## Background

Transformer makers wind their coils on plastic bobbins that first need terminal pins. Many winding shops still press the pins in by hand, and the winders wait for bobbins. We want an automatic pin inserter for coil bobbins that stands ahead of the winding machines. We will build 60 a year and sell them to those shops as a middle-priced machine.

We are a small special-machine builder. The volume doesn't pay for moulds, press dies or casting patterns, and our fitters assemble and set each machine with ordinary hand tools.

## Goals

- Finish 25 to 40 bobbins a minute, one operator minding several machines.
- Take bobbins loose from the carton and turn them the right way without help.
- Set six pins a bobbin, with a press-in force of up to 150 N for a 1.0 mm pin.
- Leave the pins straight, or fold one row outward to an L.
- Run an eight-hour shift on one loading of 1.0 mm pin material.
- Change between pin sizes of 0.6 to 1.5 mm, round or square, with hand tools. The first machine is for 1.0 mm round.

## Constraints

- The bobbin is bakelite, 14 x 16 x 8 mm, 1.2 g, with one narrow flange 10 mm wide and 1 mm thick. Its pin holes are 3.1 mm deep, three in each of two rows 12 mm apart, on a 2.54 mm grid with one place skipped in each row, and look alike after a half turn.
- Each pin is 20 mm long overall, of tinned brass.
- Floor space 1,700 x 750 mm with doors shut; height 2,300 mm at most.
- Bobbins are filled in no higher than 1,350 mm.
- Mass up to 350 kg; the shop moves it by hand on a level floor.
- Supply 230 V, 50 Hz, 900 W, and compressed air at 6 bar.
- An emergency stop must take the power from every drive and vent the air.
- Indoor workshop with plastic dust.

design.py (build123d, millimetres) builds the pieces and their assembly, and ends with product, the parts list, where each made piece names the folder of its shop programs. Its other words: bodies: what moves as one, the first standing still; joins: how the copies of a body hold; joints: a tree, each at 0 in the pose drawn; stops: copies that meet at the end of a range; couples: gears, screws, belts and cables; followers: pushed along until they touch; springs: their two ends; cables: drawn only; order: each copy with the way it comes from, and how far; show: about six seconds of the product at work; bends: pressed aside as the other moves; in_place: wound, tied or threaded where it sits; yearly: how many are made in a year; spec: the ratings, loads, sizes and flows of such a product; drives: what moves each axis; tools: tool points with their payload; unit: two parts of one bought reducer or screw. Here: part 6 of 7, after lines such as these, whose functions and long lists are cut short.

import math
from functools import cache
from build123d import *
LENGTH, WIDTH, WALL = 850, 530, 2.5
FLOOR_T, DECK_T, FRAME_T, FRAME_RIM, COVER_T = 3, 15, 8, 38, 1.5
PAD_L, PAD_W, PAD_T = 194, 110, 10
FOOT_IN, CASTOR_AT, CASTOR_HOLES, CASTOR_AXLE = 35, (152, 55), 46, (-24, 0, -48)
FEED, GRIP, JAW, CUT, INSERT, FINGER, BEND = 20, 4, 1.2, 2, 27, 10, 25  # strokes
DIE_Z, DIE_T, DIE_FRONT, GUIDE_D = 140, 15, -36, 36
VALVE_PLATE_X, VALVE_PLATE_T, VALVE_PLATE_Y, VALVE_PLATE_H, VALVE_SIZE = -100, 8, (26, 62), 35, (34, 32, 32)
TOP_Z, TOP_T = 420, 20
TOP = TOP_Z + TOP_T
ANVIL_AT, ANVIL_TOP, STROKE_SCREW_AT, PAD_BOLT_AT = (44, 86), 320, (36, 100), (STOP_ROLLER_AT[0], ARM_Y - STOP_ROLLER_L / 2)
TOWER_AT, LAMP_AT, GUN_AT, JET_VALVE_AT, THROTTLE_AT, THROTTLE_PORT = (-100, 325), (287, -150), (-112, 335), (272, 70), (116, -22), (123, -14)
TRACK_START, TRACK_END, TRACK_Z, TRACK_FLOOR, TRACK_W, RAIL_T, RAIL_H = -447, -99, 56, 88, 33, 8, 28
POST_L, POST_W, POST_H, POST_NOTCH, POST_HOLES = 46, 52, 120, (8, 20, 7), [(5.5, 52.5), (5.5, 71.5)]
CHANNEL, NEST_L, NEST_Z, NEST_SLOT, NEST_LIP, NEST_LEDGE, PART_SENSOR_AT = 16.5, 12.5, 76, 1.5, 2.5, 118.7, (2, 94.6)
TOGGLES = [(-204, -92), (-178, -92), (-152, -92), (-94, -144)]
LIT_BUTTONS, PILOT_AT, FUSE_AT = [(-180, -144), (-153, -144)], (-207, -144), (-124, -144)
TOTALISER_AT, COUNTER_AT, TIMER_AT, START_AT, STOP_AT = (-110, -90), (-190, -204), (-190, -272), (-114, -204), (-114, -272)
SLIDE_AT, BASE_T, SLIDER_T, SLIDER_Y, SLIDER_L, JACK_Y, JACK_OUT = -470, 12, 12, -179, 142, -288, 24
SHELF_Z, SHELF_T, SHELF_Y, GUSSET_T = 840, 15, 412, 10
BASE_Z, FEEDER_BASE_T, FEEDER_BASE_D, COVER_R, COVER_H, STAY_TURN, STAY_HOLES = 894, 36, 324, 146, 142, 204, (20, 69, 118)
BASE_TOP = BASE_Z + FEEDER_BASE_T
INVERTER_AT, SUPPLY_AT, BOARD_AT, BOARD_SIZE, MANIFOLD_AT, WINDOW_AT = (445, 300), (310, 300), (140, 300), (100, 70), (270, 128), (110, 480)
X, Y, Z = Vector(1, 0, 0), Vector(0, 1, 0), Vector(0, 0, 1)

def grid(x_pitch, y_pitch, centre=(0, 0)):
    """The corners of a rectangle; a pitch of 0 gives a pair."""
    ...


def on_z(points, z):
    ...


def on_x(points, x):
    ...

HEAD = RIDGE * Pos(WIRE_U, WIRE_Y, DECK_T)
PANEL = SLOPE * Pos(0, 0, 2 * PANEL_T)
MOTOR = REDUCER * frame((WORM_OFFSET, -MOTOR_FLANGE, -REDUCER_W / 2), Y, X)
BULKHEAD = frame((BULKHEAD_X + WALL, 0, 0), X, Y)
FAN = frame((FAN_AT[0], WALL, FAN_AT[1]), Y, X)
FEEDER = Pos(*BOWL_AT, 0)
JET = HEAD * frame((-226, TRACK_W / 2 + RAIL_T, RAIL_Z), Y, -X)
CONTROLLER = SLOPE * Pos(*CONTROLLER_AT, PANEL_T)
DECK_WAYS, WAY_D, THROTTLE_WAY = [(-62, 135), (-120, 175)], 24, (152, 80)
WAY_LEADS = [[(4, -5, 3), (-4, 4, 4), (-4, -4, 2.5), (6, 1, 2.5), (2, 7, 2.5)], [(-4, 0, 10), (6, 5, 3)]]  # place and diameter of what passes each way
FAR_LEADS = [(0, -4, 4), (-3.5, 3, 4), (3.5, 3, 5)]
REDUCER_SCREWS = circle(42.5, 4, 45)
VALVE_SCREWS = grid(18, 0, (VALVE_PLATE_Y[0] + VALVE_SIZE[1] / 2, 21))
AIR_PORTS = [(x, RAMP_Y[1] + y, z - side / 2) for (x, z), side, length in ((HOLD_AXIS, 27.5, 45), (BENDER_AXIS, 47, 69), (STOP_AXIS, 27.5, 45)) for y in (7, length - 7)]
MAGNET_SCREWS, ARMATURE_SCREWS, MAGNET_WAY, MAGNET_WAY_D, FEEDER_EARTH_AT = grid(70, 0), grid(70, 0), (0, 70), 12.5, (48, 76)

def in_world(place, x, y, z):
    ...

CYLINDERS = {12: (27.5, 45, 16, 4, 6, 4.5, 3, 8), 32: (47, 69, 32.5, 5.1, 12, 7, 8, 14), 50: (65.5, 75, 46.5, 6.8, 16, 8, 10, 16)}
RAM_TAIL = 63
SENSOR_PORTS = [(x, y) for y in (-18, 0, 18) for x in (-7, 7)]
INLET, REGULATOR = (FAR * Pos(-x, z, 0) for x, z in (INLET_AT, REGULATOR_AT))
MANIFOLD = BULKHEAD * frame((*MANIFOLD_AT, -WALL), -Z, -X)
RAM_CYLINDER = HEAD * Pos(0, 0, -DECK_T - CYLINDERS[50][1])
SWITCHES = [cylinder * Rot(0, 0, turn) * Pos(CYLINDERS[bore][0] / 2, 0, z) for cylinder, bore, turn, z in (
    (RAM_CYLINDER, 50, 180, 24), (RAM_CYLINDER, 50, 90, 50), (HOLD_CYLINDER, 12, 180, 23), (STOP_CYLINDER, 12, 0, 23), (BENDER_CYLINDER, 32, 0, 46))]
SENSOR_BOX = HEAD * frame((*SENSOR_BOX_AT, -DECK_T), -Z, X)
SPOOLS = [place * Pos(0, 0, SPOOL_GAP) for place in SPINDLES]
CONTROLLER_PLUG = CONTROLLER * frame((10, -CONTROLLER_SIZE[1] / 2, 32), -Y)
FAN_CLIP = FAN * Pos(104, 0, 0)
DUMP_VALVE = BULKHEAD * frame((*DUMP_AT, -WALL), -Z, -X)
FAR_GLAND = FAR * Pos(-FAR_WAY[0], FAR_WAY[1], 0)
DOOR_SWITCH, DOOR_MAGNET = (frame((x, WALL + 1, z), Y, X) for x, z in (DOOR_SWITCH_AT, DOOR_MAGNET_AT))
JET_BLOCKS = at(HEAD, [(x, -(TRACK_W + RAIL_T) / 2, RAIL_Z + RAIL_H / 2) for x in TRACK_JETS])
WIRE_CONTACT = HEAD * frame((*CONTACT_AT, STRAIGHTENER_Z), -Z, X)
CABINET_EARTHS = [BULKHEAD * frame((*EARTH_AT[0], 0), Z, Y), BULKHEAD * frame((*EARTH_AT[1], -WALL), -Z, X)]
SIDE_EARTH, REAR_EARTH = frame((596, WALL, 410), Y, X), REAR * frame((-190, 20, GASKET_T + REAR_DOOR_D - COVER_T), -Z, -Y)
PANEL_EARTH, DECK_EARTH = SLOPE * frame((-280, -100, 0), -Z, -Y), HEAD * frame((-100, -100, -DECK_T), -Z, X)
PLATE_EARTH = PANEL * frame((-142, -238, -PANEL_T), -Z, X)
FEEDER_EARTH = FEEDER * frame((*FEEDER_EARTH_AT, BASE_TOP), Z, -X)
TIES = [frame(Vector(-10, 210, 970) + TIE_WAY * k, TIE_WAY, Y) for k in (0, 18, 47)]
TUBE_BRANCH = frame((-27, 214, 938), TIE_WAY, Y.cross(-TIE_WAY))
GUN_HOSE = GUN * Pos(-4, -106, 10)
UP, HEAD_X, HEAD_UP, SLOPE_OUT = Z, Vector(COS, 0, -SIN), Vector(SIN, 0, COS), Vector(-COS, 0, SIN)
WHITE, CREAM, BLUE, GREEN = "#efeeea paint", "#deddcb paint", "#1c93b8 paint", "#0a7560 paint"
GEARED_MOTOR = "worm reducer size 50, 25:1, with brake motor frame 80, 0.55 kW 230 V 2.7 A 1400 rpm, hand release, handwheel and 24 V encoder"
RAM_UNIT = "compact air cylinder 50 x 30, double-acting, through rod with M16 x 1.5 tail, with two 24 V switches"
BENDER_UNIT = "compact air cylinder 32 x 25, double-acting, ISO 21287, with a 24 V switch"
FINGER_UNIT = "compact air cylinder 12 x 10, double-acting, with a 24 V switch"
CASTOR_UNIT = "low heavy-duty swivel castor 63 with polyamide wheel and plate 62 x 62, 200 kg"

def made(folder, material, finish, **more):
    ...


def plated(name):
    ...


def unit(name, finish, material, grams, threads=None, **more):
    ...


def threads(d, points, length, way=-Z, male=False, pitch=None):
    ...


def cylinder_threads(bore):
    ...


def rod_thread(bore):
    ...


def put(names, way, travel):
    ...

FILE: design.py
def put_each(name, places, travel, way=Z, first=1):
    """One step a copy: each comes along its own axis."""
    return [put([f"{name}-{k}"], in_world(place, *way) - place.position, travel) for k, place in enumerate(places, first)]


def spot(place, x=0, y=0, z=0):
    return list(in_world(place, x, y, z))


def joint(name, kind, moves, place, axis, on="frame", **more):
    return {"name": name, "type": kind, "on": on, "moves": moves, "at": spot(place), "axis": list(axis), **more}


def cable(d, finish, points, first=None, last=None, bodies={}):
    """It passes each point halfway between the legs before and after; bodies: the points that ride on something that moves."""
    points = [Vector(p) for p in points]
    legs = [(b - a).normalized() for a, b in zip(points, points[1:])]
    ways = [first or legs[0], *[(a + b).normalized() for a, b in zip(legs, legs[1:])], last or legs[-1]]
    return {"d": d, "finish": finish, "through": [[bodies.get(k, "frame"), list(p), list(way)] for k, (p, way) in enumerate(zip(points, ways))]}


def jumper(d, finish, a, b, rise, way=X):
    """An arch from one terminal to the next."""
    a, b = Vector(a), Vector(b)
    top = (a + b) / 2 + way * (rise + abs((b - a).dot(way)) / 2)
    return cable(d, finish, [a, top, b], way, -way)


def head(*points):
    return [in_world(HEAD, *p) for p in points]


def bay(*points):
    return [in_world(BULKHEAD, *p) for p in points]


def window(start, k, *onward, over=120, middle=False):
    """From a terminal in the rear bay through the kth place of the bulkhead's window, or between that and its neighbour."""
    y, z = WINDOW_AT[0] - 38 + 11 * (k // 2), WINDOW_AT[1] + (0 if middle else 11 if k % 2 else -11)
    aside = 25 if start[0] > y else -25
    return bay(start, (start[0] - aside, start[1] + (z - start[1]) / 8, over), (y + 2 * aside, z + (start[1] - z) / 8, over), (y, z, 45), (y, z, 0), (y, z, -35)) + list(onward)


def under(x, y, *onward):
    """From the front bay up through a hole in the deck."""
    return head((x, y, -130), (x, y, -50), (x, y, 0), *onward)


def gland(way, lead, *onward):
    """From the front bay up through a grommet in the deck."""
    x, y = (a + b for a, b in zip(DECK_WAYS[way], WAY_LEADS[way][lead]))
    return under(x, y, (x, y, 8), *onward)


def sensor_lead(port, lead, *onward, last=HEAD_UP):
    """From a socket of the sensor box up through the grommet beside it."""
    (dx, dy, d), (x, y) = WAY_LEADS[0][lead], DECK_WAYS[0]
    socket, under_deck = in_world(SENSOR_BOX, *SENSOR_PORTS[port], 22), in_world(HEAD, x + dx, y + dy, -DECK_T - 25)
    sag = (socket + under_deck) / 2 - HEAD_UP * (socket - under_deck).length / 2
    return cable(d, BLACK, [socket, sag, *head(*[(x + dx, y + dy, z) for z in (-34, -20, 0, 8)], *onward)], -HEAD_UP, last)


def tied(side):
    """Through the cable ties, on one side of them."""
    return [spot(TIES[0], side * 2.55, 0, -12), *[spot(tie, side * 2.55) for tie in TIES], spot(TIES[-1], side * 2.55, 0, 10)]


def far_way(lead):
    """Out through the grommet in the far wall."""
    return [spot(FAR_GLAND, *FAR_LEADS[lead][:2], z) for z in (-60, -8, 2, 8)]


def lug(stud):
    return spot(stud, 17, 0, 3.25)


def valve(k, port, *onward):
    """From a port of the kth valve toward the deck."""
    y, z = MANIFOLD_AT[0] + 40 - 20 * k, MANIFOLD_AT[1] + 10 * port
    return bay((y, z, -WALL - 55), (y, z, -110)) + [(420 + 14 * port, y - 55, 290 + 10 * port), (330 + 14 * port, y + 5, 520), *onward]


BLACK, GREY, AIR, EARTH, LIVE, SIGNAL = "black rubber", "#b8b8b0 plastic", "#2a62b8 plastic", "#9ab820 plastic", "#7a4a2a plastic", "#2848a8 plastic"
PANEL_CHAIN = [(*COUNTER_AT, -70), (*TIMER_AT, -64), (*START_AT, -48.4), (*TOGGLES[3], -26), (*LIT_BUTTONS[1], -35.2), (*PILOT_AT, -35.2), (*TOGGLES[1], -26), (*TOTALISER_AT, -48),
               (*LIT_BUTTONS[0], -35.2), (*FUSE_AT, -36), (*TOGGLES[2], -26), (*TOGGLES[0], -26)]

# Supply rails
#   230 V, 10 A: inlet, breaker. From the breaker: the 24 V supply, the fan, and the contactor, which feeds the inverter (motor 2.7 A, 4.2 A at most),
#     the brake through its relay (0.2 A) and the bowl controller (magnet 0.7 A). Every mains cable carries its earth to the earth terminals;
#     cabinet, deck, sloping cover, control plate, both doors and the feeder's base have an earth lug of their own.
#   24 V, 4.5 A, through the panel's fuse: PLC 0.25 A, contactor and relay coils 0.15 A, valve board 0.57 A, jet and dump valves 0.25 A,
#     tower and work lamps 0.35 A, encoder, sensors and panel 0.4 A.
#   Air, 6 bar: regulator, dump valve, manifold; valves 1 to 5 work the ram, stop finger, bender, hold finger and gripper.
#     Meter-out throttles on valves 1 to 4 set their cylinders' speeds both ways; the gripper has its own on the carriage.
#     Blow gun and jet valve branch off behind the regulator; the jet valve feeds three jets.
# Inputs of the PLC: motor encoder, home switch, track sensor, wire-end contact, the dump valve's pressure switch, the panel's switches and instruments;
#   through the sensor box, the nest's part sensor and the five switches of ram, bender and fingers.
# Outputs of the PLC: five valves through the valve board, jet valve, two lamps of the tower, brake relay, inverter run.
# The stop button and the side door's switch lie in the contactor's coil, and the dump valve is fed through the contactor's auxiliary contact: motor and bowl
# lose their supply, the brake shuts, and the cylinders are vented. Only the start button sets the contactor again, through the second relay; the air
# then comes back slowly, and the motor waits for the pressure switch. The rear door needs a key, and the 230 V terminals behind it are covered.
# Each line below is a cable with all its cores, drawn to one of its terminals
CABLES = [
    cable(7, BLACK, [spot(INLET, 0, 0, -22), (775, 470, 152), (825, 452, 190), (833, 450, 370), (800, 447, 435), *bay((447, 449, 56))], -Y, -X),  # mains
    jumper(4, LIVE, *bay((447, 511, 56), (386, 509, 68)), 30),  # breaker to contactor
    jumper(4, LIVE, *bay((429, 449, 56), (366, 328.5, 24)), 50),  # breaker to 24 V supply
    jumper(4, LIVE, *bay((429, 511, 56), (383, 183, 28)), 80),  # breaker to terminals
    jumper(5, LIVE, *bay((409, 451, 68), (425, 362, 125)), 22),  # contactor to inverter
    jumper(4, LIVE, *bay((398, 509, 68), (355, 510, 48)), 22),  # contactor to brake relay
    cable(3, EARTH, [spot(INLET, 0, -6, -22), (768, 478, 150), (725, 490, 172), (692, 495, 162), lug(CABINET_EARTHS[0])], -Y, -UP),  # earth: inlet to the cabinet
    cable(3, EARTH, [lug(CABINET_EARTHS[0]), (694, 490, 158), (730, 450, 136), (750, 405, 142), *bay((389, 147, 28))], UP, -X),  # to the terminals
    cable(3, EARTH, [*bay((271, 183, 28)), (772, 271, 176), (808, 258, 124), (814, 160, 106), (820, 62, 122), (828, 52, 205), (842, 68, 268), (858, 75, 305), lug(REAR_EARTH)], X, UP,
          {7: "rear door", 8: "rear door"}),  # to the rear door, in a loop that lets it open fully
    cable(3, EARTH, [lug(CABINET_EARTHS[1]), (672, 88, 388), (640, 92, 372), (628, 50, 385), (634, 14, 406), lug(SIDE_EARTH)], Y, -X, {4: "side door", 5: "side door"}),  # to the side door
    cable(3, EARTH, [lug(CABINET_EARTHS[1]), (668, 92, 394), (560, 80, 420), (300, 70, 560), (318, 105, 770), spot(DECK_EARTH, 40, 0, 10), lug(DECK_EARTH)], Y, -HEAD_X),  # to the deck
    cable(3, EARTH, [lug(DECK_EARTH), spot(DECK_EARTH, 40, -10, 16), (240, 190, 740), spot(PANEL_EARTH, 55, 0, 22), lug(PANEL_EARTH)], HEAD_X, HEAD_UP),  # to the sloping cover
    cable(3, EARTH, [lug(PANEL_EARTH), spot(PANEL_EARTH, 50, -20, 30), spot(PLATE_EARTH, -75, 0, 95), spot(PLATE_EARTH, 20, 0, 75), spot(PLATE_EARTH, 42, 0, 20), lug(PLATE_EARTH)], -HEAD_UP, Y),  # to the control plate
    jumper(3, SIGNAL, *bay((366, 271.5, 24), (333, 183, 28)), 40),  # 24 V to terminals
    jumper(3, SIGNAL, *bay((302, 183, 28), (324, 446, 59)), 45),  # 24 V to PLC
    jumper(3, SIGNAL, *bay((315, 514, 59), (346, 510, 48)), 18),  # relay coils
    jumper(3, SIGNAL, *bay((306, 446, 59), (465, 245, 125)), 28),  # inverter run
    jumper(5, GREY, *bay((204, 446, 59), (140, 328, 22)), 30),  # PLC to valve board
    cable(7, BLACK, window((425, 245, 125), 14, (590, 195, 440), spot(MOTOR, 49, 95, -103), over=152), X, -HEAD_X),  # motor
    cable(4, BLACK, window((363, 450, 48), 12, (585, 165, 440), spot(MOTOR, 49, 95, -135), over=138), X, -HEAD_X),  # brake
    cable(4, GREY, window((287, 514, 59), 8, (600, 122, 470), (612, 200, 465), spot(MOTOR, 49, 95, -71), over=150, middle=True), X, -HEAD_X),  # encoder
    cable(6, BLACK, window((386, 451, 68), 10, (400, 135, 430), (190, 290, 560), spot(CONTROLLER, 12, 0, -50), spot(CONTROLLER, 12), over=128), X, SLOPE_OUT),  # bowl controller
    cable(7, GREY, window((250, 446, 59), 8, (400, 116, 445), (235, 175, 590), spot(PANEL, COUNTER_AT[0], COUNTER_AT[1] - 12, -70), over=105), X, SLOPE_OUT),  # panel
    cable(4, BLACK, window((375, 451, 68), 6, (400, 100, 450), (160, 112, 580), spot(PANEL, *STOP_AT, -47), over=116), X, SLOPE_OUT),  # stop button
    *[jumper(4, GREY, spot(PANEL, *a), spot(PANEL, *b), 22, -SLOPE_OUT) for a, b in zip(PANEL_CHAIN, PANEL_CHAIN[1:])],
    cable(5, GREY, window((140, 272, 22), 4, (615, 110, 400), (630, 240, 300), *bay((MANIFOLD_AT[0], MANIFOLD_AT[1] + 115, -38), (MANIFOLD_AT[0], MANIFOLD_AT[1] + 70, -36)), over=75), X, -UP),  # valve coils
    cable(4, BLACK, window((398, 451, 68), 2, (590, 150, 440), (570, 330, 425), spot(DUMP_VALVE, 0, 0, 85), spot(DUMP_VALVE, 0, 0, 56), over=145), X, X),  # dump valve
    cable(4, BLACK, window((352, 183, 28), 3, (400, 60, 500), (120, 50, 555), spot(DOOR_SWITCH, 4, -48, 12), spot(DOOR_SWITCH, 0, -18, 6), over=58), X, -UP),  # door switch
    cable(4, BLACK, window((277, 183, 28), 0, (615, 65, 420), (632, 40, 360), spot(FAN_CLIP, 18, 0, 8), spot(FAN_CLIP, 0, 0, 7.5), spot(FAN_CLIP, -14, 0, 8), spot(FAN, 60, 0, 19), over=92), X, -X, dict.fromkeys(range(8, 12), "side door")),  # fan
    cable(4, BLACK, window((204, 514, 59), 1, (620, 66, 540), *head((352, -150, -52), (308, -150, -33), (*LAMP_AT, -10), (*LAMP_AT, 0)), over=85), X, HEAD_UP),  # work lamp
    cable(10, BLACK, window((241, 514, 59), 15, (560, 300, 400), (260, 390, 560), *gland(1, 0, (-152, 170, 44), (-215, 152, 22), (-282, 130, -18), (-354, 100, -34), (-421, 72, -11), (-448, 54, 34), (-454, 17, 64)), over=112), X, -Y),  # track sensor
    cable(6, BLACK, window((232, 514, 59), 13, (560, 280, 415), (300, 310, 560), *head((-122, 62, -120), (-108, 60, -42)), spot(SENSOR_BOX, -15, 10, 8), over=98), X, HEAD_X),  # sensor box
    sensor_lead(1, 0, (-60, 108, 34), (-54, 64, 44), (-8, 50, 58), (2, 46, 82), (PART_SENSOR_AT[0], POST_W / 2 + 10, PART_SENSOR_AT[1]), last=-Y),  # part sensor
    sensor_lead(0, 2, (-63, 118, 40), (-48, 98, 70), (-45.2, 95, 92.2)),  # hold finger's switch
    sensor_lead(3, 3, (-38, 140, 30), (4, 140, 34), (25, 122, 44), (17, 98, 68), (15.2, 95, 104.6)),  # stop finger's switch
    sensor_lead(2, 4, (-42, 149, 38), (10, 150, 42), (58, 142, 44), (69, 106, 58), (69, 96, 96.6)),  # bender's switch
    cable(2.5, BLACK, [spot(SENSOR_BOX, *SENSOR_PORTS[4], 22), *head((-64, 26, -70)), spot(SWITCHES[0], 2, 0, -6)], -HEAD_UP, HEAD_X),  # ram's switches
    cable(2.5, BLACK, [spot(SENSOR_BOX, *SENSOR_PORTS[5], 22), *head((-40, 56, -60), (-10, 56, -52)), spot(SWITCHES[1], 2, 0, -6)], -HEAD_UP, -Y),
    cable(3, BLACK, window((222, 514, 59), 11, (560, 270, 385), (275, 400, 560), *gland(1, 1, (-128, 200, 38), (-160, 232, 58), (-175, 259, 70)), over=90), X, Y),  # jet valve
    cable(4, BLACK, window((260, 514, 59), 9, (625, 250, 420), *far_way(0), (590, 565, 560), *head((60, 345, 60), (5, 350, 245), (0, 322, 277)), over=126), X, -Y),  # home switch
    cable(4, BLACK, window((269, 514, 59), 7, (633, 250, 435), *far_way(1), (585, 556, 575), *head((0, 330, 20), (-80, 326, 250), (-98, 325, 380), (-100, 325, TOP - 16)), over=134), X, HEAD_UP),  # tower lamp
    cable(5, BLACK, window((278, 514, 59), 5, (612, 250, 440), *far_way(2), (572, 562, 570), *head((-30, 342, 0), (-112, 342, 290), (-143, 326, 395), (-146, 295, 429), (-150, 230, 431), (-148, 175, 436), (-122, 128, 456)), over=142), X),  # wire-end contact
    cable(1.5, SIGNAL, head((-122, 128, 456), (-106, 110, 480), (-62, 98, 503), (-16, 86, 528)) + [spot(WIRE_CONTACT, 0, -8, 3)], last=-Y),
    cable(7, BLACK, [spot(CONTROLLER_PLUG, 0, 0, 38), (-36, 356, 555), (-22, 385, 418), (-44, 410, 326), (-117, 460, 290), (-182, 530, 345), (-206, 590, 502), (-221, 630, 653), (-222, 648, 800), (-208, 610, 858), (-192, 525, 861), spot(FEEDER, *MAGNET_WAY, BASE_Z - 8), spot(FEEDER, *MAGNET_WAY, BASE_Z + 4), spot(FEEDER, *MAGNET_WAY, BASE_TOP + 4), spot(FEEDER, *MAGNET_WAY, BASE_TOP + 24), (-188, 460, 1000)], -HEAD_UP, -Y),  # magnet
    cable(3, EARTH, [spot(FEEDER, *MAGNET_WAY, BASE_TOP + 6), spot(FEEDER_EARTH, 34, 2, 12), spot(FEEDER_EARTH, 17, 0, 2.25)], UP, X),  # its earth core to the feeder's base
    cable(5, BLACK, [spot(CONTROLLER, -14, -72, 44), spot(CONTROLLER, -6, -104, 56), spot(CONTROLLER, 30, -92, 74), (4, 284, 672), (-11, 240, 731), (-31, 200, 822), (-32, 198, 903), *tied(-1), *head((-420, -2, 38), (TRACK_START, 0, 53))], -HEAD_UP, -HEAD_X),  # track sensor to bowl controller
    cable(8, AIR, [spot(REGULATOR), (560, 485, 402), (615, 420, 470), spot(DUMP_VALVE, 0, 50, 17), spot(DUMP_VALVE, 0, 13, 17)], -Y, -UP),  # air to the dump valve
    cable(8, AIR, [spot(DUMP_VALVE, 0, -13, 17), (655, 395, 300), (655, 410, 175), spot(MANIFOLD, -105, 0, 14), spot(MANIFOLD, -70, 0, 11)], -UP, -Y),  # and on to the manifold
    cable(6, BLACK, [spot(REGULATOR, 22, -16, 36), (470, 575, 395), (345, 580, 640), *head((-150, 330, 40), (-151, 305, 66), (-151, 283, 70))], -X, -Y),  # air to the jet valve
    cable(6, BLACK, [spot(REGULATOR, 22, -10, 28), (480, 565, 400), (360, 570, 650), *head((-122, 330, 120)), spot(GUN_HOSE)], -X, HEAD_UP),  # blow gun
    *[cable(6, AIR, valve(0, port)[:3] + [(300, 140, 520), spot(RAM_CYLINDER, 0, -75, z - 25), spot(RAM_CYLINDER, 0, -32.75, z)], -X, Y) for port, z in ((-1, 7), (1, CYLINDERS[50][1] - 7))],
    *[cable(4, AIR, valve(3 - k // 2, k % 2 * 2 - 1, *under(x, y, (x, y, z))), -X, HEAD_UP) for k, (x, y, z) in enumerate(AIR_PORTS)],
    cable(4, GREY, valve(4, -1, *gland(0, 1, (-66, 142, 150), (-68, 128, 258), (-74, 90, 256), (-74, VALVE_PLATE_Y[0] + VALVE_SIZE[1], 248))), -X, -Y, {10: "carriage", 11: "carriage"}),  # gripper
    cable(4, AIR, valve(4, 1)[:3] + [(400, 300, 560), *under(*THROTTLE_WAY, (144, 72, 62), (130, 28, 82), (124, -10, 106), (*THROTTLE_PORT, DIE_Z - 4), (*THROTTLE_PORT, DIE_Z + DIE_T))[1:]], -X, HEAD_UP),  # blow throttle
    cable(3, "copper", head((THROTTLE_AT[0], THROTTLE_AT[1] + 13, 161), (104, 10, 161), (60, 6, 172), (22, 0, 174)), Y, -HEAD_X),  # it blows the flakes off the tooling while the gripper is open
    cable(5, GREY, head((-150, 261, 70), (-165, 150, 50), (-158, 60, 34), (-190, 40, 6)) + [(125, 222, 862), (92, 212, 812), (31, 208, 789), (-22, 202, 817), (-42, 211, 895), *[spot(TUBE_BRANCH, 0, 0, z) for z in (-14, 0, 10)], *tied(1)[1:]]
          + head((-426, 30, 52), (-415, 29, 98), (-404, 16, 131), (-380, -2, 143), (-364, -16, 128)) + [spot(JET_BLOCKS[0], 0, 0, 6)], -Y, -HEAD_UP),  # upper track jet
    cable(5, GREY, head((-152, 261, 64), (-178, 160, 52), (-194, 50, 62), (-190, 29, 100), (-180, 20, 150), (-160, 6, 170), (-143, -12, 148)) + [spot(JET_BLOCKS[1], 0, 0, 6)], -Y, -HEAD_UP),  # lower track jet
    cable(5, BLACK, head((-152, 261, 77), (-190, 165, 72), (-222, 70, 92)) + [spot(JET, 0, 14, 10)], -Y, -Y),  # jet on the stem
]


def spools(angle):
    return {f"spool {k}": angle for k in range(1, len(SPOOLS) + 1)}


# The camshaft's angle, and where the other axes have come by then
CYCLE = [(0, {}), (20, {}), (48, {"bender": 11}), (58, {"bender": 15, "hold finger": 7}), (68, {"bender": 19, "hold finger": FINGER, "gripper": 1}), (85, {"bender": BEND, "gripper": 0, "insert": 9}),
         (113, {"insert": INSERT}), (150, {}), (190, {"bender": 10}), (202, {"bender": 5, "gripper": 2}), (215, {"bender": 0, "gripper": GRIP, "insert": 18}), (247, {"insert": 0}),
         (262, {"stop finger": FINGER}), (300, {}), (320, spools(5)), (335, {"stop finger": 0, **spools(12)}), (360, {"hold finger": 0, **spools(17)})]

product = {
    "name": "Automatic pin inserter",
    "yearly": 60,
    "pieces": {
        "Floor": made("floor", "mild steel S235", WHITE),
        "Corner pad": made("corner_pad", "mild steel S235", WHITE, threads=threads(16, [(FOOT_IN, FOOT_IN, 0)], PAD_T, Z)),
        "Far wall": made("far_wall", "mild steel S235", WHITE),
        "Small clinch nut": {"bought": "CLINCH M3"},
        "Wall nut": {"bought": "CLINCH M5"},
        "Bulkhead": made("bulkhead", "mild steel S235", WHITE),
        "Bulkhead nut": {"bought": "CLINCH M4"},
        "Earth stud": unit("weld stud M5 x 12 with a 12 mm flange", "steel", "steel", 2, threads(5, [(0, 0, 1)], 11, Z, male=True)),
        "Earth lug": unit("ring terminal M5, 2.5 mm2", "nickel", "copper", 1),
        "Earth nut": {"bought": "ISO4032 M5"},
        "Front skin": made("front_skin", "mild steel S235", WHITE),
        "Rear skin": made("rear_skin", "mild steel S235", WHITE),
        "Deck frame": made("deck_frame", "mild steel S235", WHITE),
        "Near wall": made("near_wall", "mild steel S235", WHITE),
        "Hinge nut": {"bought": "CLINCH M4"},
        "Switch stud": unit("weld stud M4 x 20 with a 12 mm flange", "steel", "steel", 2, threads(4, [(0, 0, 1)], 19, Z, male=True)),
        "Door stop": made("door_stop", "mild steel S235", WHITE),
        "Side door": made("side_door", "mild steel S235", WHITE),
        "Door stay": made("door_stay", "mild steel S235", WHITE),
        "Side hinge lug": unit("weld-on pin hinge 42 x 6.6, lift-off", WHITE, "steel", 45),

        "Side hinge leaf": unit("weld-on pin hinge 42 x 6.6, lift-off", WHITE, "steel", 28),
        "Door stay screw": plated("ISO4762 M8x30"),
        "Door stay nut": {"bought": "ISO4032 M8"},
        "Door switch": unit("coded magnetic safety switch 26 x 36, 2 NC, 24 V 0.4 A", "#c81418 plastic", "PBT", 25),
        "Door switch nut": {"bought": "ISO4032 M4"},
        "Door magnet": unit("coded magnet 26 x 36 for a safety switch", "#c81418 plastic", "PBT", 20),
        "Fan": unit("fan 120 x 38, 230 V 20 W", "black plastic", "aluminium", 400),
        "Fan rotor": unit("fan 120 x 38, 230 V 20 W", "black plastic", "PBT", 120),
        "Fan cable clip": unit("self-adhesive cable clip, 4 mm", "white plastic", "PA6", 1),
        "Fan guard": unit("wire fan guard 120", "chrome", "steel", 45),
        "Fan screw": plated("ISO4762 M4x50"),
        "Fan nut": {"bought": "ISO4032 M4"},
        "Side latch": unit("flush cabinet latch 28 x 88 with push button", "chrome", "zinc", 110, threads(4, on_z(grid(0, 56), -16), 8, Z)),
        "Side latch spindle": unit("flush cabinet latch 28 x 88 with push button", "zinc steel", "steel", 11, threads(4, [(0, 0, -25.8)], 10, Z)),
        "Side latch bracket": unit("bracket for a flush cabinet latch", "zinc steel", "steel", 32),
        "Latch screw": plated("ISO4762 M4x8"),
        "Side tongue": unit("cranked tongue for a cabinet latch", "zinc steel", "steel", 45),
        "Tongue screw": plated("ISO7380 M4x8"),
        "Foot lock nut": {"bought": "ISO4032 M16"},
        "Levelling foot": unit("levelling foot 62, M16 x 96", "brass", "steel", 520, threads(16, [(0, 0, 40)], 80, Z, male=True)),
        "Castor plate": unit(CASTOR_UNIT, "zinc steel", "steel", 120),
        "Castor fork": unit(CASTOR_UNIT, "zinc steel", "steel", 120),
        "Castor wheel": unit(CASTOR_UNIT, "black plastic", "PA6", 90),
        "Castor screw": plated("ISO7380 M6x10"),
        "Slide base": made("slide_base", "mild steel S235", WHITE),
        "Slot washer": {"bought": "ISO7089 M8"},
        "Slide base screw": plated("ISO4762 M8x16"),
        "Edge trim": unit("edge grommet for a 100 x 50 opening", "black rubber", "rubber", 10),
        "Power supply": unit("enclosed power supply 230 V to 24 V 4.5 A 100 W, with terminal cover", "aluminium", "aluminium", 300, threads(3, on_z(grid(105, 77), 0), 5, Z)),
        "Bulkhead screw": plated("ISO4762 M3x6"),
        "Inverter": unit("frequency inverter 230 V single phase, 0.75 kW, 4.2 A, with brake relay", "dark grey plastic", "ABS", 1100),
        "Controller screw": plated("ISO4762 M4x8"),
        "Valve manifold": unit("manifold of five 5/2 solenoid valves, 24 V 2.5 W each, G1/8, four with meter-out throttles on both ports", "aluminium", "aluminium", 950),
        "Manifold screw": plated("ISO4762 M4x25"),
        "Dump valve": unit("3/2 soft-start solenoid valve G1/8 with pressure switch, 24 V 3 W, vents without current", "black plastic", "PBT", 150),
        "Dump valve screw": plated("ISO4762 M4x10"),
        "Far wall grommet": unit("split cable grommet 20, for 4, 4 and 5 mm", "black rubber", "rubber", 3),
        "DIN rail": unit("DIN rail TH 35-7.5, 300 long", "zinc steel", "steel", 100),
        "Rail screw": plated("ISO7380 M4x6"),
        "Breaker": unit("miniature circuit breaker 2-pole C10 230 V", "white plastic", "PA6", 220),
        "Contactor": unit("contactor 9 A with auxiliary contact, coil 24 V DC 2.4 W", "dark grey plastic", "PA6", 350),
        "PLC": unit("programmable controller 24 V 6 W, 24 inputs with a fast counter, 16 transistor outputs", "light grey plastic", "PA6", 420),
        "Terminals": unit("terminal blocks 2.5 mm2, 20 ways with earth terminals", "grey plastic", "PA6", 180),
        "Relay": unit("relay on socket, coil 24 V, 2 x 8 A 250 V", "black plastic", "PA6", 70),
        "Board standoff": unit("hexagon standoff M3 x 10, male and female", "brass", "brass", 2, threads(3, [(0, 0, 0)], 6, male=True) + threads(3, [(0, 0, 10)], 7)),
        "Valve board": made("valve_board", "FR4", "green"),
        "Mains inlet": unit("IEC 60320 C14 mains inlet 250 V 10 A with insulating boot", "black plastic", "PA6", 15),
        "Inlet screw": plated("ISO4762 M3x8"),
        "Air regulator": unit("air filter regulator G1/4 with gauge and shut-off, 6 bar", "aluminium", "aluminium", 420),
        "Regulator screw": plated("ISO4762 M5x8"),
        "Deck": made("deck", "mild steel S235", "steel"),
        "Sensor grommet": unit("split cable grommet 24, for five leads of 2.5 to 4 mm", "black rubber", "rubber", 9),
        "Track grommet": unit("split cable grommet 24, for 10 and 3 mm", "black rubber", "rubber", 8),
        "Bearing housing": made("bearing_housing", "mild steel S235", "blackened steel"),
        "Foot bearing outer": {"bought": "BEARING 6205"},
        "Foot bearing inner": {"bought": "BEARING 6205"},
        "Shaft circlip": unit("shaft circlip DIN 471 25 x 1.2, groove 23.9 x 1.3", "blackened steel", "spring steel", 1.8, flexible=True),
        "Lower bearing outer": {"bought": "BEARING 6205"},
        "Lower bearing inner": {"bought": "BEARING 6205"},
        "Deck dowel": {"bought": "ISO2338 6x24"},
        "Housing screw": plated("ISO4762 M8x25"),
        "Drive post": made("drive_post", "free-cutting steel 11SMnPb30", "blackened steel"),
        "Drive post screw": {"bought": "ISO10642 M8x30"},
        "Nest post": made("nest_post", "steel C45", "blackened steel"),
        "Nest post screw": {"bought": "ISO10642 M6x25"},
        "Ram cylinder": unit(RAM_UNIT, "aluminium", "aluminium", 640),
        "Ram rod": unit(RAM_UNIT, "stainless steel", "stainless steel", 215, rod_thread(50) + threads(16, [(0, 0, -RAM_TAIL)], 33, Z, male=True, pitch=1.5)),
        "Ram switch": unit(RAM_UNIT, "black plastic", "PA6", 3),
        "Ram stop nut": unit("stroke adjusting nut 32 x 22, M16 x 1.5", "blackened steel", "steel", 100, threads(16, [(0, 0, 0)], 14, Z, pitch=1.5)),
        "Ram lock nut": {"bought": "ISO4035 M16x1.5"},
        "Sensor box": unit("sensor distributor box 24 V, six M8 sockets", "black plastic", "PBT", 60),
        "Sensor screw": plated("ISO4762 M4x20"),
        "Ram cylinder screw": plated("ISO4762 M6x80"),
        "Ram stud": {"bought": "ROD M10x30"},
        "Ram": made("ram", "steel C45", "steel", threads=threads(10, [(0, 0, 0)], 18, Z)),
        "Nest": made("nest", "steel C45", "steel"),
        "Nest screw": plated("ISO4762 M3x16"),
        "Cylinder bracket": made("cylinder_bracket", "mild steel S235", "blackened steel"),
        "Bender cylinder": unit(BENDER_UNIT, "aluminium", "aluminium", 294),
        "Bender rod": unit(BENDER_UNIT, "stainless steel", "stainless steel", 52, rod_thread(32)),
        "Bender switch": unit(BENDER_UNIT, "black plastic", "PA6", 3),
        "Stop cylinder": unit(FINGER_UNIT, "aluminium", "aluminium", 75, cylinder_threads(12)),
        "Stop rod": unit(FINGER_UNIT, "stainless steel", "stainless steel", 9, rod_thread(12)),
        "Finger switch": unit(FINGER_UNIT, "black plastic", "PA6", 3),
        "Hold cylinder": unit(FINGER_UNIT, "aluminium", "aluminium", 75, cylinder_threads(12)),
        "Hold rod": unit(FINGER_UNIT, "stainless steel", "stainless steel", 9, rod_thread(12)),
        "Bender cylinder screw": plated("ISO4762 M5x75"),
        "Finger cylinder screw": plated("ISO4762 M4x16"),
        "Bender": made("bender", "tool steel O1", "steel"),
        "Bender stud": {"bought": "ROD M8x22"},
        "Stop finger": made("finger", "steel C45", "steel"),
        "Hold finger": made("hold_finger", "steel C45", "steel"),
        "Finger screw": plated("ISO4762 M3x12"),
        "Bracket screw": plated("ISO4762 M6x25"),
        "Exit ramp": made("exit_ramp", "steel C45", "blackened steel"),
        "Ramp screw": plated("ISO4762 M6x16"),
        "Track foot": made("track_foot", "mild steel S235", "blackened steel"),
        "Track foot screw": plated("ISO4762 M8x25"),
        "Track riser": made("track_riser", "mild steel S235", "blackened steel"),
        "Track saddle": made("track_saddle", "mild steel S235", "blackened steel"),
        "Riser washer": {"bought": "ISO7089 M6"},
        "Riser screw": plated("ISO4762 M6x16"),
        "Entry block": made("entry_block", "mild steel S235", "blackened steel"),
        "Track bed": made("track_bed", "aluminium 6061-T6", "aluminium"),
        "Track screw": plated("ISO4762 M5x35"),
        "Track rail": made("track_rail", "aluminium 6061-T6", "aluminium"),
        "Track rail screw": plated("ISO4762 M5x16"),
        "Track side plate": made("track_side_plate", "stainless steel 304", "stainless steel"),
        "Track cover": made("track_cover", "stainless steel 304", "stainless steel"),
        "Side plate screw": plated("ISO4762 M6x12"),
        "Jet stem": unit("air jet on a stem, 4 mm push-in", "black plastic", "POM", 25),
        "Jet nozzle": unit("air jet on a stem, 4 mm push-in", "#b5301e plastic", "POM", 2),
        "Jet screw": plated("ISO4762 M6x12"),
        "Track jet": unit("air jet block, 5 mm push-in, nozzle 1.2", "nickel", "brass", 8),
        "Track jet screw": plated("ISO4762 M3x14"),
        "Track sensor": unit("photoelectric sensor 24 V, NPN, track full", "#2a7f95 plastic", "PBT", 30),
        "Part sensor": unit("photoelectric sensor M5, 24 V, NPN, range 10 mm", "nickel", "brass", 4, threads(5, [(0, 0, 0)], 9, male=True)),
        "Chute stand": made("chute_stand", "stainless steel 304", "stainless steel"),
        "Chute": made("chute", "stainless steel 304", "stainless steel"),
        "Chute screw": plated("ISO4762 M5x10"),
        "Bobbin": unit("low-profile coil bobbin, bakelite", "black plastic", "bakelite", 1.2, prop=True),
        "Camshaft": made("camshaft", "steel C45", "steel"),
        "Lower sleeve": made("lower_sleeve", "free-cutting steel 11SMnPb30", "blackened steel"),
        "Plate cam key": unit("parallel key DIN 6885 A 8 x 7 x 36", "steel", "steel", 15),
        "Cutter cam": made("cutter_cam", "alloy steel 42CrMo4", "blackened steel"),
        "Plate cam screw": {"bought": "ISO4026 M6x8"},
        "Die plate": made("die_plate", "steel C45", "steel"),
        "Die": made("die", "tool steel O1", "steel"),
        "Blade": made("blade", "tool steel O1", "steel"),
        "Cap dowel": {"bought": "ISO2338 6x40"},
        "Spring seat pin": {"bought": "ISO2338 8x45"},
        "Clamp slide": made("clamp_slide", "tool steel O1", "steel"),
        "Wire jaw": made("wire_jaw", "tool steel O1", "steel"),
        "Clamp roller shim": unit("shim ring DIN 988 15 x 21 x 1", "steel", "steel", 1),
        "Follower shim": unit("shim ring DIN 988 12 x 18 x 1", "steel", "steel", 1),
        "Clamp roller": unit("needle roller cam follower KRE 30, stud M12 x 1.5, eccentric by 0.5", "steel", "bearing steel", 93, threads(12, [(0, 0, -24.8)], 13, Z, male=True, pitch=1.5)),  # turning its stud sets the jaws' bite
        "Follower nut": {"bought": "ISO4035 M12x1.5"},
        "Cutter slide": made("cutter_slide", "tool steel O1", "steel"),
        "Clamp spring": made("slide_spring", "spring steel", "steel"),
        "Cutter spring": made("slide_spring", "spring steel", "steel"),
        "Clamp cap": made("clamp_cap", "tool steel O1", "blackened steel"),
        "Cutter cap": made("cutter_cap", "steel C45", "blackened steel"),
        "Slide cap screw": plated("ISO4762 M6x20"),
        "Cutter roller": unit("needle roller cam follower KR 30, stud M12 x 1.5", "steel", "bearing steel", 90, threads(12, [(0, 0, -24.8)], 13, Z, male=True, pitch=1.5)),
        "Blow throttle": unit("one-way flow control block, 4 mm push-in", "black plastic", "PBT", 15),
        "Throttle screw": plated("ISO4762 M5x16"),
        "Pillar": made("pillar", "hardened shaft steel", "chrome"),
        "Pillar foot": made("pillar_foot", "free-cutting steel 11SMnPb30", "blackened steel"),
        "Pillar washer": {"bought": "ISO7089 M12"},
        "Pillar screw": plated("ISO4762 M12x190"),
        "Middle sleeve": made("middle_sleeve", "free-cutting steel 11SMnPb30", "blackened steel"),
        "Clamp cam": made("clamp_cam", "alloy steel 42CrMo4", "blackened steel"),
        "Long sleeve": made("long_sleeve", "free-cutting steel 11SMnPb30", "blackened steel"),
        "Timing flag": made("timing_flag", "mild steel S235", "blackened steel"),
        "Hub screw": {"bought": "ISO4026 M6x10"},
        "Upper sleeve": made("upper_sleeve", "free-cutting steel 11SMnPb30", "blackened steel"),
        "Carriage": made("carriage", "aluminium 7075-T6", "black anodised"),
        "Carriage bush": unit("steel guide bush 20 x 28 x 60 with a self-lubricating bronze lining", "stainless steel", "steel", 140),
        "Roller block": made("roller_block", "mild steel S235", "blackened steel"),
        "Anvil": made("anvil", "steel C45", "blackened steel"),
        "Stop arm": made("stop_arm", "mild steel S235", "blackened steel"),
        "Stop arm screw": plated("ISO4762 M6x35"),
        "Stop roller": made("stop_roller", "free-cutting steel 11SMnPb30", "blackened steel"),
        "Stop roller pin": made("stop_roller_pin", "brass C360", "brass"),
        "Stop roller screw": plated("ISO4762 M6x16"),
        "Valve plate": made("valve_plate", "aluminium 6061-T6", "aluminium"),
        "Gripper mount screw": plated("ISO4762 M4x25"),
        "Gripper valve": unit("flange-mounted flow control and quick exhaust valve, 4 mm push-in", "aluminium", "aluminium", 80, threads(4, on_x(VALVE_SCREWS, VALVE_PLATE_X + VALVE_PLATE_T), 10, X)),
        "Valve screw": plated("ISO4762 M4x16"),
        "Carriage screw": plated("ISO4762 M8x35"),
        "Feed roller": unit("needle roller cam follower KR 26, stud M10 x 1", "steel", "bearing steel", 60, threads(10, [(0, 0, -22.8)], 12, Z, male=True, pitch=1)),
        "Feed roller nut": {"bought": "ISO4035 M10x1"},
        "Guide holder": made("guide_holder", "mild steel S235", "blackened steel"),
        "Holder screw": plated("ISO4762 M6x30"),
        "Wire guide": made("wire_guide", "brass C360", "brass"),
        "Guide screw": plated("ISO4762 M4x16"),
        "Gripper base": made("gripper_base", "tool steel O1", "steel"),
        "Gripper dowel": {"bought": "ISO2338 6x30"},
        "Gripper jaw": made("gripper_jaw", "tool steel O1", "steel"),
        "Jaw spring": made("jaw_spring", "spring steel", "steel"),
        "Gripper slide": made("gripper_slide", "tool steel O1", "steel"),
        "Gripper cap": made("gripper_cap", "tool steel O1", "steel"),
        "Gripper screw": plated("ISO4762 M5x30"),
        "Gripper cylinder": unit("flat air cylinder, oval piston as 32 bore, spring return, stroke set to 4", "aluminium", "aluminium", 110),
        "Gripper rod": unit("flat air cylinder, oval piston as 32 bore, spring return, stroke set to 4", "stainless steel", "stainless steel", 26, threads(6, [(-45, 0, 11)], 8, X, male=True)),
        "Post nut": {"bought": "ISO4032 M5"},
        "Fixed spring post": plated("ISO4762 M5x50"),
        "Short spring post": plated("ISO4762 M5x30"),
        "Gripper spring": made("gripper_spring", "spring steel", "steel"),
        "Anchor nut": {"bought": "ISO4032 M8"},
        "Spring anchor": plated("ISO4762 M8x45"),
        "Bell cam key": unit("parallel key DIN 6885 A 8 x 7 x 32", "steel", "steel", 13),
        "Bell cam": made("bell_cam", "alloy steel 42CrMo4", "blackened steel"),
        "Bell cam screw": plated("ISO4762 M8x25"),
        "Support foot": made("support_foot", "mild steel S235", CREAM),
        "Support cheek": made("support_cheek", "mild steel S235", CREAM),
        "Support back": made("support_back", "mild steel S235", CREAM),
        "Support cap": made("support_cap", "mild steel S235", CREAM),
        "Support step": made("support_step", "mild steel S235", CREAM),
        "Setting block": made("setting_block", "mild steel S235", "zinc steel"),
        "Setting block screw": {"bought": "ISO4762 M8x16"},
        "Home switch": unit("inductive switch M12, 4 mm, 24 V, NPN", "nickel", "brass", 35, threads(12, [(0, 0, 10)], 60, male=True, pitch=1)),
        "Home switch nut": unit("panel nut M12 x 1", "nickel", "brass", 2, threads(12, [(0, 0, 4)], 4, pitch=1)),
        "Support screw": plated("ISO4762 M10x25"),
        "Support shim": made("support_shim", "stainless steel 304", "stainless steel"),
        "Top plate": made("top_plate", "aluminium 6061-T6", "aluminium", threads=threads(10, [(*STROKE_SCREW_AT, 0)], TOP_T, Z)),
        "Pad lock nut": {"bought": "ISO4032 M14", "finish": "blackened steel"},
        "Pad bolt": unit("stop bolt M14 x 92 with polyurethane pad", "blackened steel", "steel", 105, threads(14, [(0, 0, 12)], 92, Z, male=True)),
        "Bolt pad": unit("stop bolt M14 x 92 with polyurethane pad", "#f06a28 plastic", "polyurethane rubber", 2),
        "Top bearing shim": unit("support ring DIN 988 S 20 x 28 x 2", "steel", "steel", 5),
        "Top bearing outer": {"bought": "BEARING 6204"},
        "Top bearing inner": {"bought": "BEARING 6204"},
        "Straightener post": made("straightener_post", "free-cutting steel 11SMnPb30", "chrome"),
        "Straightener post screw": plated("ISO4762 M8x35"),
        "Mast": made("mast", "mild steel S235", "chrome"),
        "Mast washer": {"bought": "ISO7089 M16"},
        "Mast screw": plated("ISO4762 M16x50"),
        "Mast socket": made("mast_socket", "aluminium 6061-T6", "aluminium"),
        "Mast socket screw": {"bought": "ISO4026 M8x10"},
        "Top plate screw": plated("ISO4762 M8x25"),
        "Pillar stud": {"bought": "ROD M12x70"},
        "Pillar nut": made("pillar_nut", "free-cutting steel 11SMnPb30", "nickel"),
        "Stroke lock nut": {"bought": "ISO4032 M10"},
        "Stroke screw": unit("knurled adjusting screw M10 x 150", "blackened steel", "steel", 165, threads(10, [(0, 0, 0)], 150, male=True)),
        "Spring hanger": made("spring_hanger", "free-cutting steel 11SMnPb30", "blackened steel"),
        "Carriage spring": made("carriage_spring", "spring steel", "blackened steel"),
        "Jet valve": unit("2/2 solenoid valve G1/8, 24 V 3 W", "black plastic", "PBT", 120),
        "Blow gun": unit("air blow gun with a bent nozzle", "#d8401f plastic", "POM", 70),
        "Gun nozzle": unit("air blow gun with a bent nozzle", "nickel", "brass", 15),
        "Gun screw": plated("ISO4762 M5x25"),
        "Tower base": unit("tower lamp 52, red and green, 24 V 2 W, pole M12", "#d4d0b8 plastic", "ABS", 150, threads(12, [(0, 0, 0)], 18, male=True)),
        "Green lens": unit("tower lamp 52, red and green, 24 V 2 W, pole M12", "#0f9070 plastic", "PC", 45),
        "Red lens": unit("tower lamp 52, red and green, 24 V 2 W, pole M12", "#c81418 plastic", "PC", 45),
        "Tower cap": unit("tower lamp 52, red and green, 24 V 2 W, pole M12", "#d4d0b8 plastic", "ABS", 15),
        "Work lamp": unit("gooseneck machine lamp, LED 24 V 6 W", "#2c2d2f plastic", "steel", 900, threads(5, on_z(grid(0, 44), 0), 12, Z)),
        "Lamp screw": plated("ISO4762 M5x25"),
        "Sprocket key": unit("parallel key DIN 6885 A 8 x 7 x 25", "steel", "steel", 10),
        "Chain wheel": unit("sprocket 08B-1, 19 teeth, bore 25 with keyway and set screw hole", "blackened steel", "steel", 620, threads(6, [(0, -27.5, -16)], 15, Y)),
        "Chain wheel screw": {"bought": "ISO4026 M6x12"},
        "Reducer case": unit(GEARED_MOTOR, "#8d98a3 paint", "aluminium", 2600, threads(8, on_z(REDUCER_SCREWS, 0), 14)),
        "Reducer output": unit(GEARED_MOTOR, "steel", "steel", 1200),
        "Worm": unit(GEARED_MOTOR, "steel", "steel", 450),
        "Motor stator": unit(GEARED_MOTOR, "#3d6ea5 paint", "aluminium", 6000),
        "Motor rotor": unit(GEARED_MOTOR, "steel", "steel", 2600),
        "Motor brake": unit(GEARED_MOTOR, "blackened steel", "steel", 1500),
        "Motor encoder": unit(GEARED_MOTOR, "black plastic", "PBT", 80),
        "Motor handwheel": unit(GEARED_MOTOR, "black plastic", "bakelite", 100),
        "Motor cowl": unit(GEARED_MOTOR, "#3d6ea5 paint", "steel", 400),
        "Drive plate": made("drive_plate", "mild steel S235", "blackened steel"),
        "Reducer screw": plated("ISO4762 M8x20"),
        "Chain pinion": unit("sprocket 08B-1, 15 teeth, bore 25 with keyway and set screw hole", "blackened steel", "steel", 330, threads(6, [(0, -22.5, -16)], 10, Y)),
        "Drive plate screw": plated("ISO4762 M8x25"),
        "Chain": unit("roller chain 08B-1, 50 links", "steel", "steel", 440),
        "Deck screw": {"bought": "ISO10642 M8x25"},
        "Straightener base": made("straightener_base", "aluminium 6061-T6", "aluminium"),
        "Far cheek": made("straightener_cheek", "aluminium 6061-T6", "aluminium"),
        "Roller axle": made("roller_axle", "free-cutting steel 11SMnPb30", "steel"),
        "Straightener screw": plated("ISO4762 M4x16"),
        "Guide roller": unit("V-groove wire guide roller 8 x 14 x 15 on ball bearings", "chrome", "bearing steel", 8),
        "Near cheek": made("straightener_cheek", "aluminium 6061-T6", "aluminium"),
        "Straightener top": made("straightener_top", "aluminium 6061-T6", "aluminium"),
        "Wire contact": unit("insulated wire-end contact, 24 V", "#c81418 plastic", "PA6", 3),
        "Wire contact screw": plated("ISO4762 M4x12"),
        "Roller jack screw": plated("ISO4762 M4x25"),
        "Uphill jack screw": plated("ISO4762 M4x35"),
        "Straightener base screw": plated("ISO4762 M6x20"),
        "Mast saddle": made("mast_saddle", "aluminium 6061-T6", "aluminium"),
        "Saddle lock screw": plated("ISO4762 M8x25"),
        "Spool plate": made("spool_plate", "aluminium 6061-T6", CREAM),
        "Saddle screw": plated("ISO4762 M8x25"),
        "Spindle": made("spindle", "free-cutting steel 11SMnPb30", "chrome"),
        "Spindle screw": plated("ISO4762 M8x25"),
        "Root collar": made("collar", "free-cutting steel 11SMnPb30", "nickel"),
        "Inner collar": made("collar", "free-cutting steel 11SMnPb30", "nickel"),
        "Spool": unit("spool 160 x 114 with 4.7 kg of tinned brass wire 1.0", "#40454f plastic", "ABS", 310),
        "Wire coil": unit("spool 160 x 114 with 4.7 kg of tinned brass wire 1.0", "#cdc08e brass", "brass", 4700),
        "Drag washer": {"bought": "ISO7089 M16"},
        "Drag spring": made("drag_spring", "stainless steel 304", "stainless steel"),
        "Outer collar": made("collar", "free-cutting steel 11SMnPb30", "nickel"),
        "Collar screw": {"bought": "ISO4026 M5x8"},
        "Slope cover": made("slope_cover", "steel DC01", WHITE),
        "Control plate nut": {"bought": "CLINCH M4"},
        "Control plate": made("control_plate", "steel DC01", "#f4f4f2 paint"),
        "Control plate screw": plated("ISO7380 M4x6"),
        "Toggle switch": unit("toggle switch M12, on-off, 10 A 250 V", "chrome", "brass", 25, threads(12, [(0, 0, 10)], 12, male=True, pitch=1)),
        "Toggle nut": unit("panel nut M12 x 1", "nickel", "brass", 2, threads(12, [(0, 0, 2.5)], 2.5, pitch=1)),
        "Lit button": unit("lit push button 16 mm, 1 NO, 24 V", "chrome", "PA6", 20, threads(16, [(0, 0, 0)], 14, male=True, pitch=1)),
        "Lit button cap": unit("lit push button 16 mm, 1 NO, 24 V", "#1f9a58 plastic", "PC", 2),
        "Pilot lamp": unit("pilot lamp 16 mm, LED 24 V", "chrome", "PA6", 20, threads(16, [(0, 0, 0)], 14, male=True, pitch=1)),
        "Pilot lamp cap": unit("pilot lamp 16 mm, LED 24 V", "#c9cdc8 plastic", "PC", 2),
        "Start button": unit("push button 22 mm, 1 NO, 3 A 250 V", "chrome", "PA6", 20, threads(22, [(0, 0, 0)], 14, male=True, pitch=1)),
        "Start button cap": unit("push button 22 mm, 1 NO, 3 A 250 V", "#12a050 plastic", "PC", 2),
        "Stop button": unit("mushroom stop button 22 mm with yellow collar, 2 NC, 6 A 250 V", "#e8c21a plastic", "PA6", 40, threads(22, [(0, 0, 0)], 14, male=True, pitch=1)),
        "Stop button head": unit("mushroom stop button 22 mm with yellow collar, 2 NC, 6 A 250 V", "#e0301e plastic", "PC", 12),
        "Fuse holder": unit("panel fuse holder with fuse 5 x 20, 3.15 A", "black plastic", "PBT", 10, threads(12, [(0, 0, 0)], 14, male=True, pitch=1)),
        "Fuse holder nut": unit("panel nut M12 x 1", "grey plastic", "PA6", 2, threads(12, [(0, 0, 4)], 4, pitch=1)),
        "Small button nut": unit("panel nut M16 x 1", "grey plastic", "PA6", 2, threads(16, [(0, 0, 4)], 4, pitch=1)),
        "Large button nut": unit("panel nut M22 x 1", "grey plastic", "PA6", 2, threads(22, [(0, 0, 4)], 4, pitch=1)),
        "Totaliser": unit("totalising counter 48 x 24, LCD, 24 V", "#c9c6b6 plastic", "ABS", 60),
        "Totaliser display": unit("totalising counter 48 x 24, LCD, 24 V", "#6a6c58 plastic", "PC", 2),
        "Totaliser clip": unit("panel mounting clip 48 x 24", "black plastic", "POM", 5),
        "Counter": unit("preset counter 48 x 48, 24 V", "#c9c6b6 plastic", "ABS", 130),
        "Counter display": unit("preset counter 48 x 48, 24 V", "#6a6c58 plastic", "PC", 2),
        "Instrument clip": unit("panel mounting clip 48 x 48", "black plastic", "POM", 5),
        "Timer": unit("analogue timer 48 x 48, 24 V", "#c9c6b6 plastic", "ABS", 100),
        "Timer dial": unit("analogue timer 48 x 48, 24 V", "#9a9c94 plastic", "PC", 5),
        "Bowl controller": unit("bowl feeder controller 230 V 5 A", "#1e9be0 paint", "steel", 650, threads(4, on_z(grid(0, 100, (12, 0)), 0), 8, Z)),
        "Controller knob": unit("bowl feeder controller 230 V 5 A", "black plastic", "ABS", 6),
        "Controller switch": unit("bowl feeder controller 230 V 5 A", "black plastic", "ABS", 3),
        "Controller plug": unit("bowl feeder controller 230 V 5 A", "nickel", "zinc", 25),
        "Cover screw": plated("ISO7380 M5x8"),
        "Front cover": made("front_cover", "steel DC01", WHITE),
        "Narrow cover": made("narrow_cover", "steel DC01", WHITE),
        "Hole plug": unit("blind grommet for a 16 mm hole", "black rubber", "rubber", 1),
        "Door gasket": made("door_gasket", "foam", "black rubber"),
        "Rear door": made("rear_door", "steel DC01", WHITE),
        "Rear latch": unit("flush cabinet latch 28 x 88 with key lock", "chrome", "zinc", 120, threads(4, on_z(grid(0, 56), -16), 8, Z)),
        "Rear latch spindle": unit("flush cabinet latch 28 x 88 with key lock", "zinc steel", "steel", 11, threads(4, [(0, 0, -25.8)], 10, Z)),
        "Rear latch bracket": unit("bracket for a flush cabinet latch", "zinc steel", "steel", 32),
        "Rear tongue": unit("cranked tongue for a cabinet latch", "zinc steel", "steel", 25),
        "Rear hinge": unit("butt hinge 64 x 39", WHITE, "steel", 40),
        "Rear hinge leaf": unit("butt hinge 64 x 39", WHITE, "steel", 35),
        "Hinge screw": plated("ISO7380 M4x8"),
        "Jack block": made("jack_block", "mild steel S235", "nickel", threads=threads(10, [(SLIDE_AT, JACK_Y - 8, JACK_OUT - BASE_T)], 16, Y)),
        "Jack block screw": plated("ISO4762 M6x30"),
        "Jack lock nut": {"bought": "ISO4032 M10"},
        "Jack bolt": plated("ISO4017 M10x80"),
        "Slider": made("slider", "aluminium 6061-T6", CREAM),
        "Gusset": made("gusset", "aluminium 6061-T6", CREAM),
        "Shelf": made("shelf", "aluminium 6061-T6", CREAM),
        "Slider screw": plated("ISO4017 M8x25"),
        "Feeder base": made("feeder_base", "cast iron", "#26262a paint"),
        "Feeder mount": unit("rubber mount 40 x 49, M8 stud, on a foot plate", "black rubber", "rubber", 95, threads(8, [(0, 0, BASE_Z - SHELF_Z)], 12, Z, male=True)),
        "Mount plate": unit("rubber mount 40 x 49, M8 stud, on a foot plate", "chrome", "steel", 90),
        "Magnet grommet": unit("cord grip grommet for a 7 mm cable", "black rubber", "rubber", 4),
        "Feeder earth screw": plated("ISO4762 M5x10"),
        "Lower leaf block": made("leaf_block", "mild steel S235", "blackened steel"),
        "Magnet core": unit("vibrator electromagnet 230 V 50 Hz 150 VA, with armature", "steel", "electrical steel", 2900, threads(8, on_z(MAGNET_SCREWS, 0), 18, Z)),
        "Magnet coil": unit("vibrator electromagnet 230 V 50 Hz 150 VA, with armature", "copper", "copper", 700),
        "Magnet armature": unit("vibrator electromagnet 230 V 50 Hz 150 VA, with armature", "steel", "electrical steel", 800, threads(8, on_z(ARMATURE_SCREWS, 0), 18)),  # the 1 mm gap is set on a feeler while the leaf bolts are tightened
        "Feeder washer": unit("wedge-lock washer pair M8", "zinc steel", "steel", 1.5),
        "Feeder base screw": plated("ISO4762 M8x50"),
        "Leaf spring": made("leaf_spring", "spring steel", "blackened steel"),
        "Leaf spacer": made("leaf_spacer", "stainless steel 304", "stainless steel"),
        "Lower leaf clamp": made("leaf_clamp", "steel C45", "blackened steel"),
        "Leaf bolt": plated("ISO4762 M8x25"),
        "Upper leaf block": made("leaf_block", "mild steel S235", "blackened steel"),
        "Upper leaf clamp": made("leaf_clamp", "steel C45", "blackened steel"),
        "Feeder table": made("feeder_table", "aluminium 6061-T6", "aluminium"),
        "Table screw": {"bought": "ISO10642 M8x35"},
        "Cover stay": made("cover_stay", "free-cutting steel 11SMnPb30", "zinc steel"),
        "Stay screw": plated("ISO4762 M6x45"),
        "Feeder cover": made("feeder_cover", "stainless steel 304", "chrome"),
        "Cover washer": unit("large washer ISO 7093 M5", "nickel", "steel", 1.4),
        "Feeder cover screw": plated("ISO7380 M5x10"),
        "Bowl foot": made("bowl_foot", "stainless steel 304", "stainless steel"),
        "Bowl skirt": made("bowl_skirt", "stainless steel 304", BLUE),
        "Bowl hub": made("bowl_hub", "stainless steel 304", "stainless steel"),
        "Bowl floor": made("bowl_floor", "stainless steel 304", GREEN),
        "Bowl wall": made("bowl_wall", "stainless steel 304", GREEN),
        "Spiral track": made("spiral_track", "stainless steel 304", GREEN),
        "Exit guide": made("exit_guide", "stainless steel 304", "stainless steel"),
        "Cover plate": made("cover_plate", "stainless steel 304", "stainless steel"),
        "Pan fence": made("pan_fence", "stainless steel 304", BLUE),
        "Return guide": made("return_guide", "stainless steel 304", GREEN),
        "Pan wall": made("pan_wall", "stainless steel 304", BLUE, inside=GREEN),
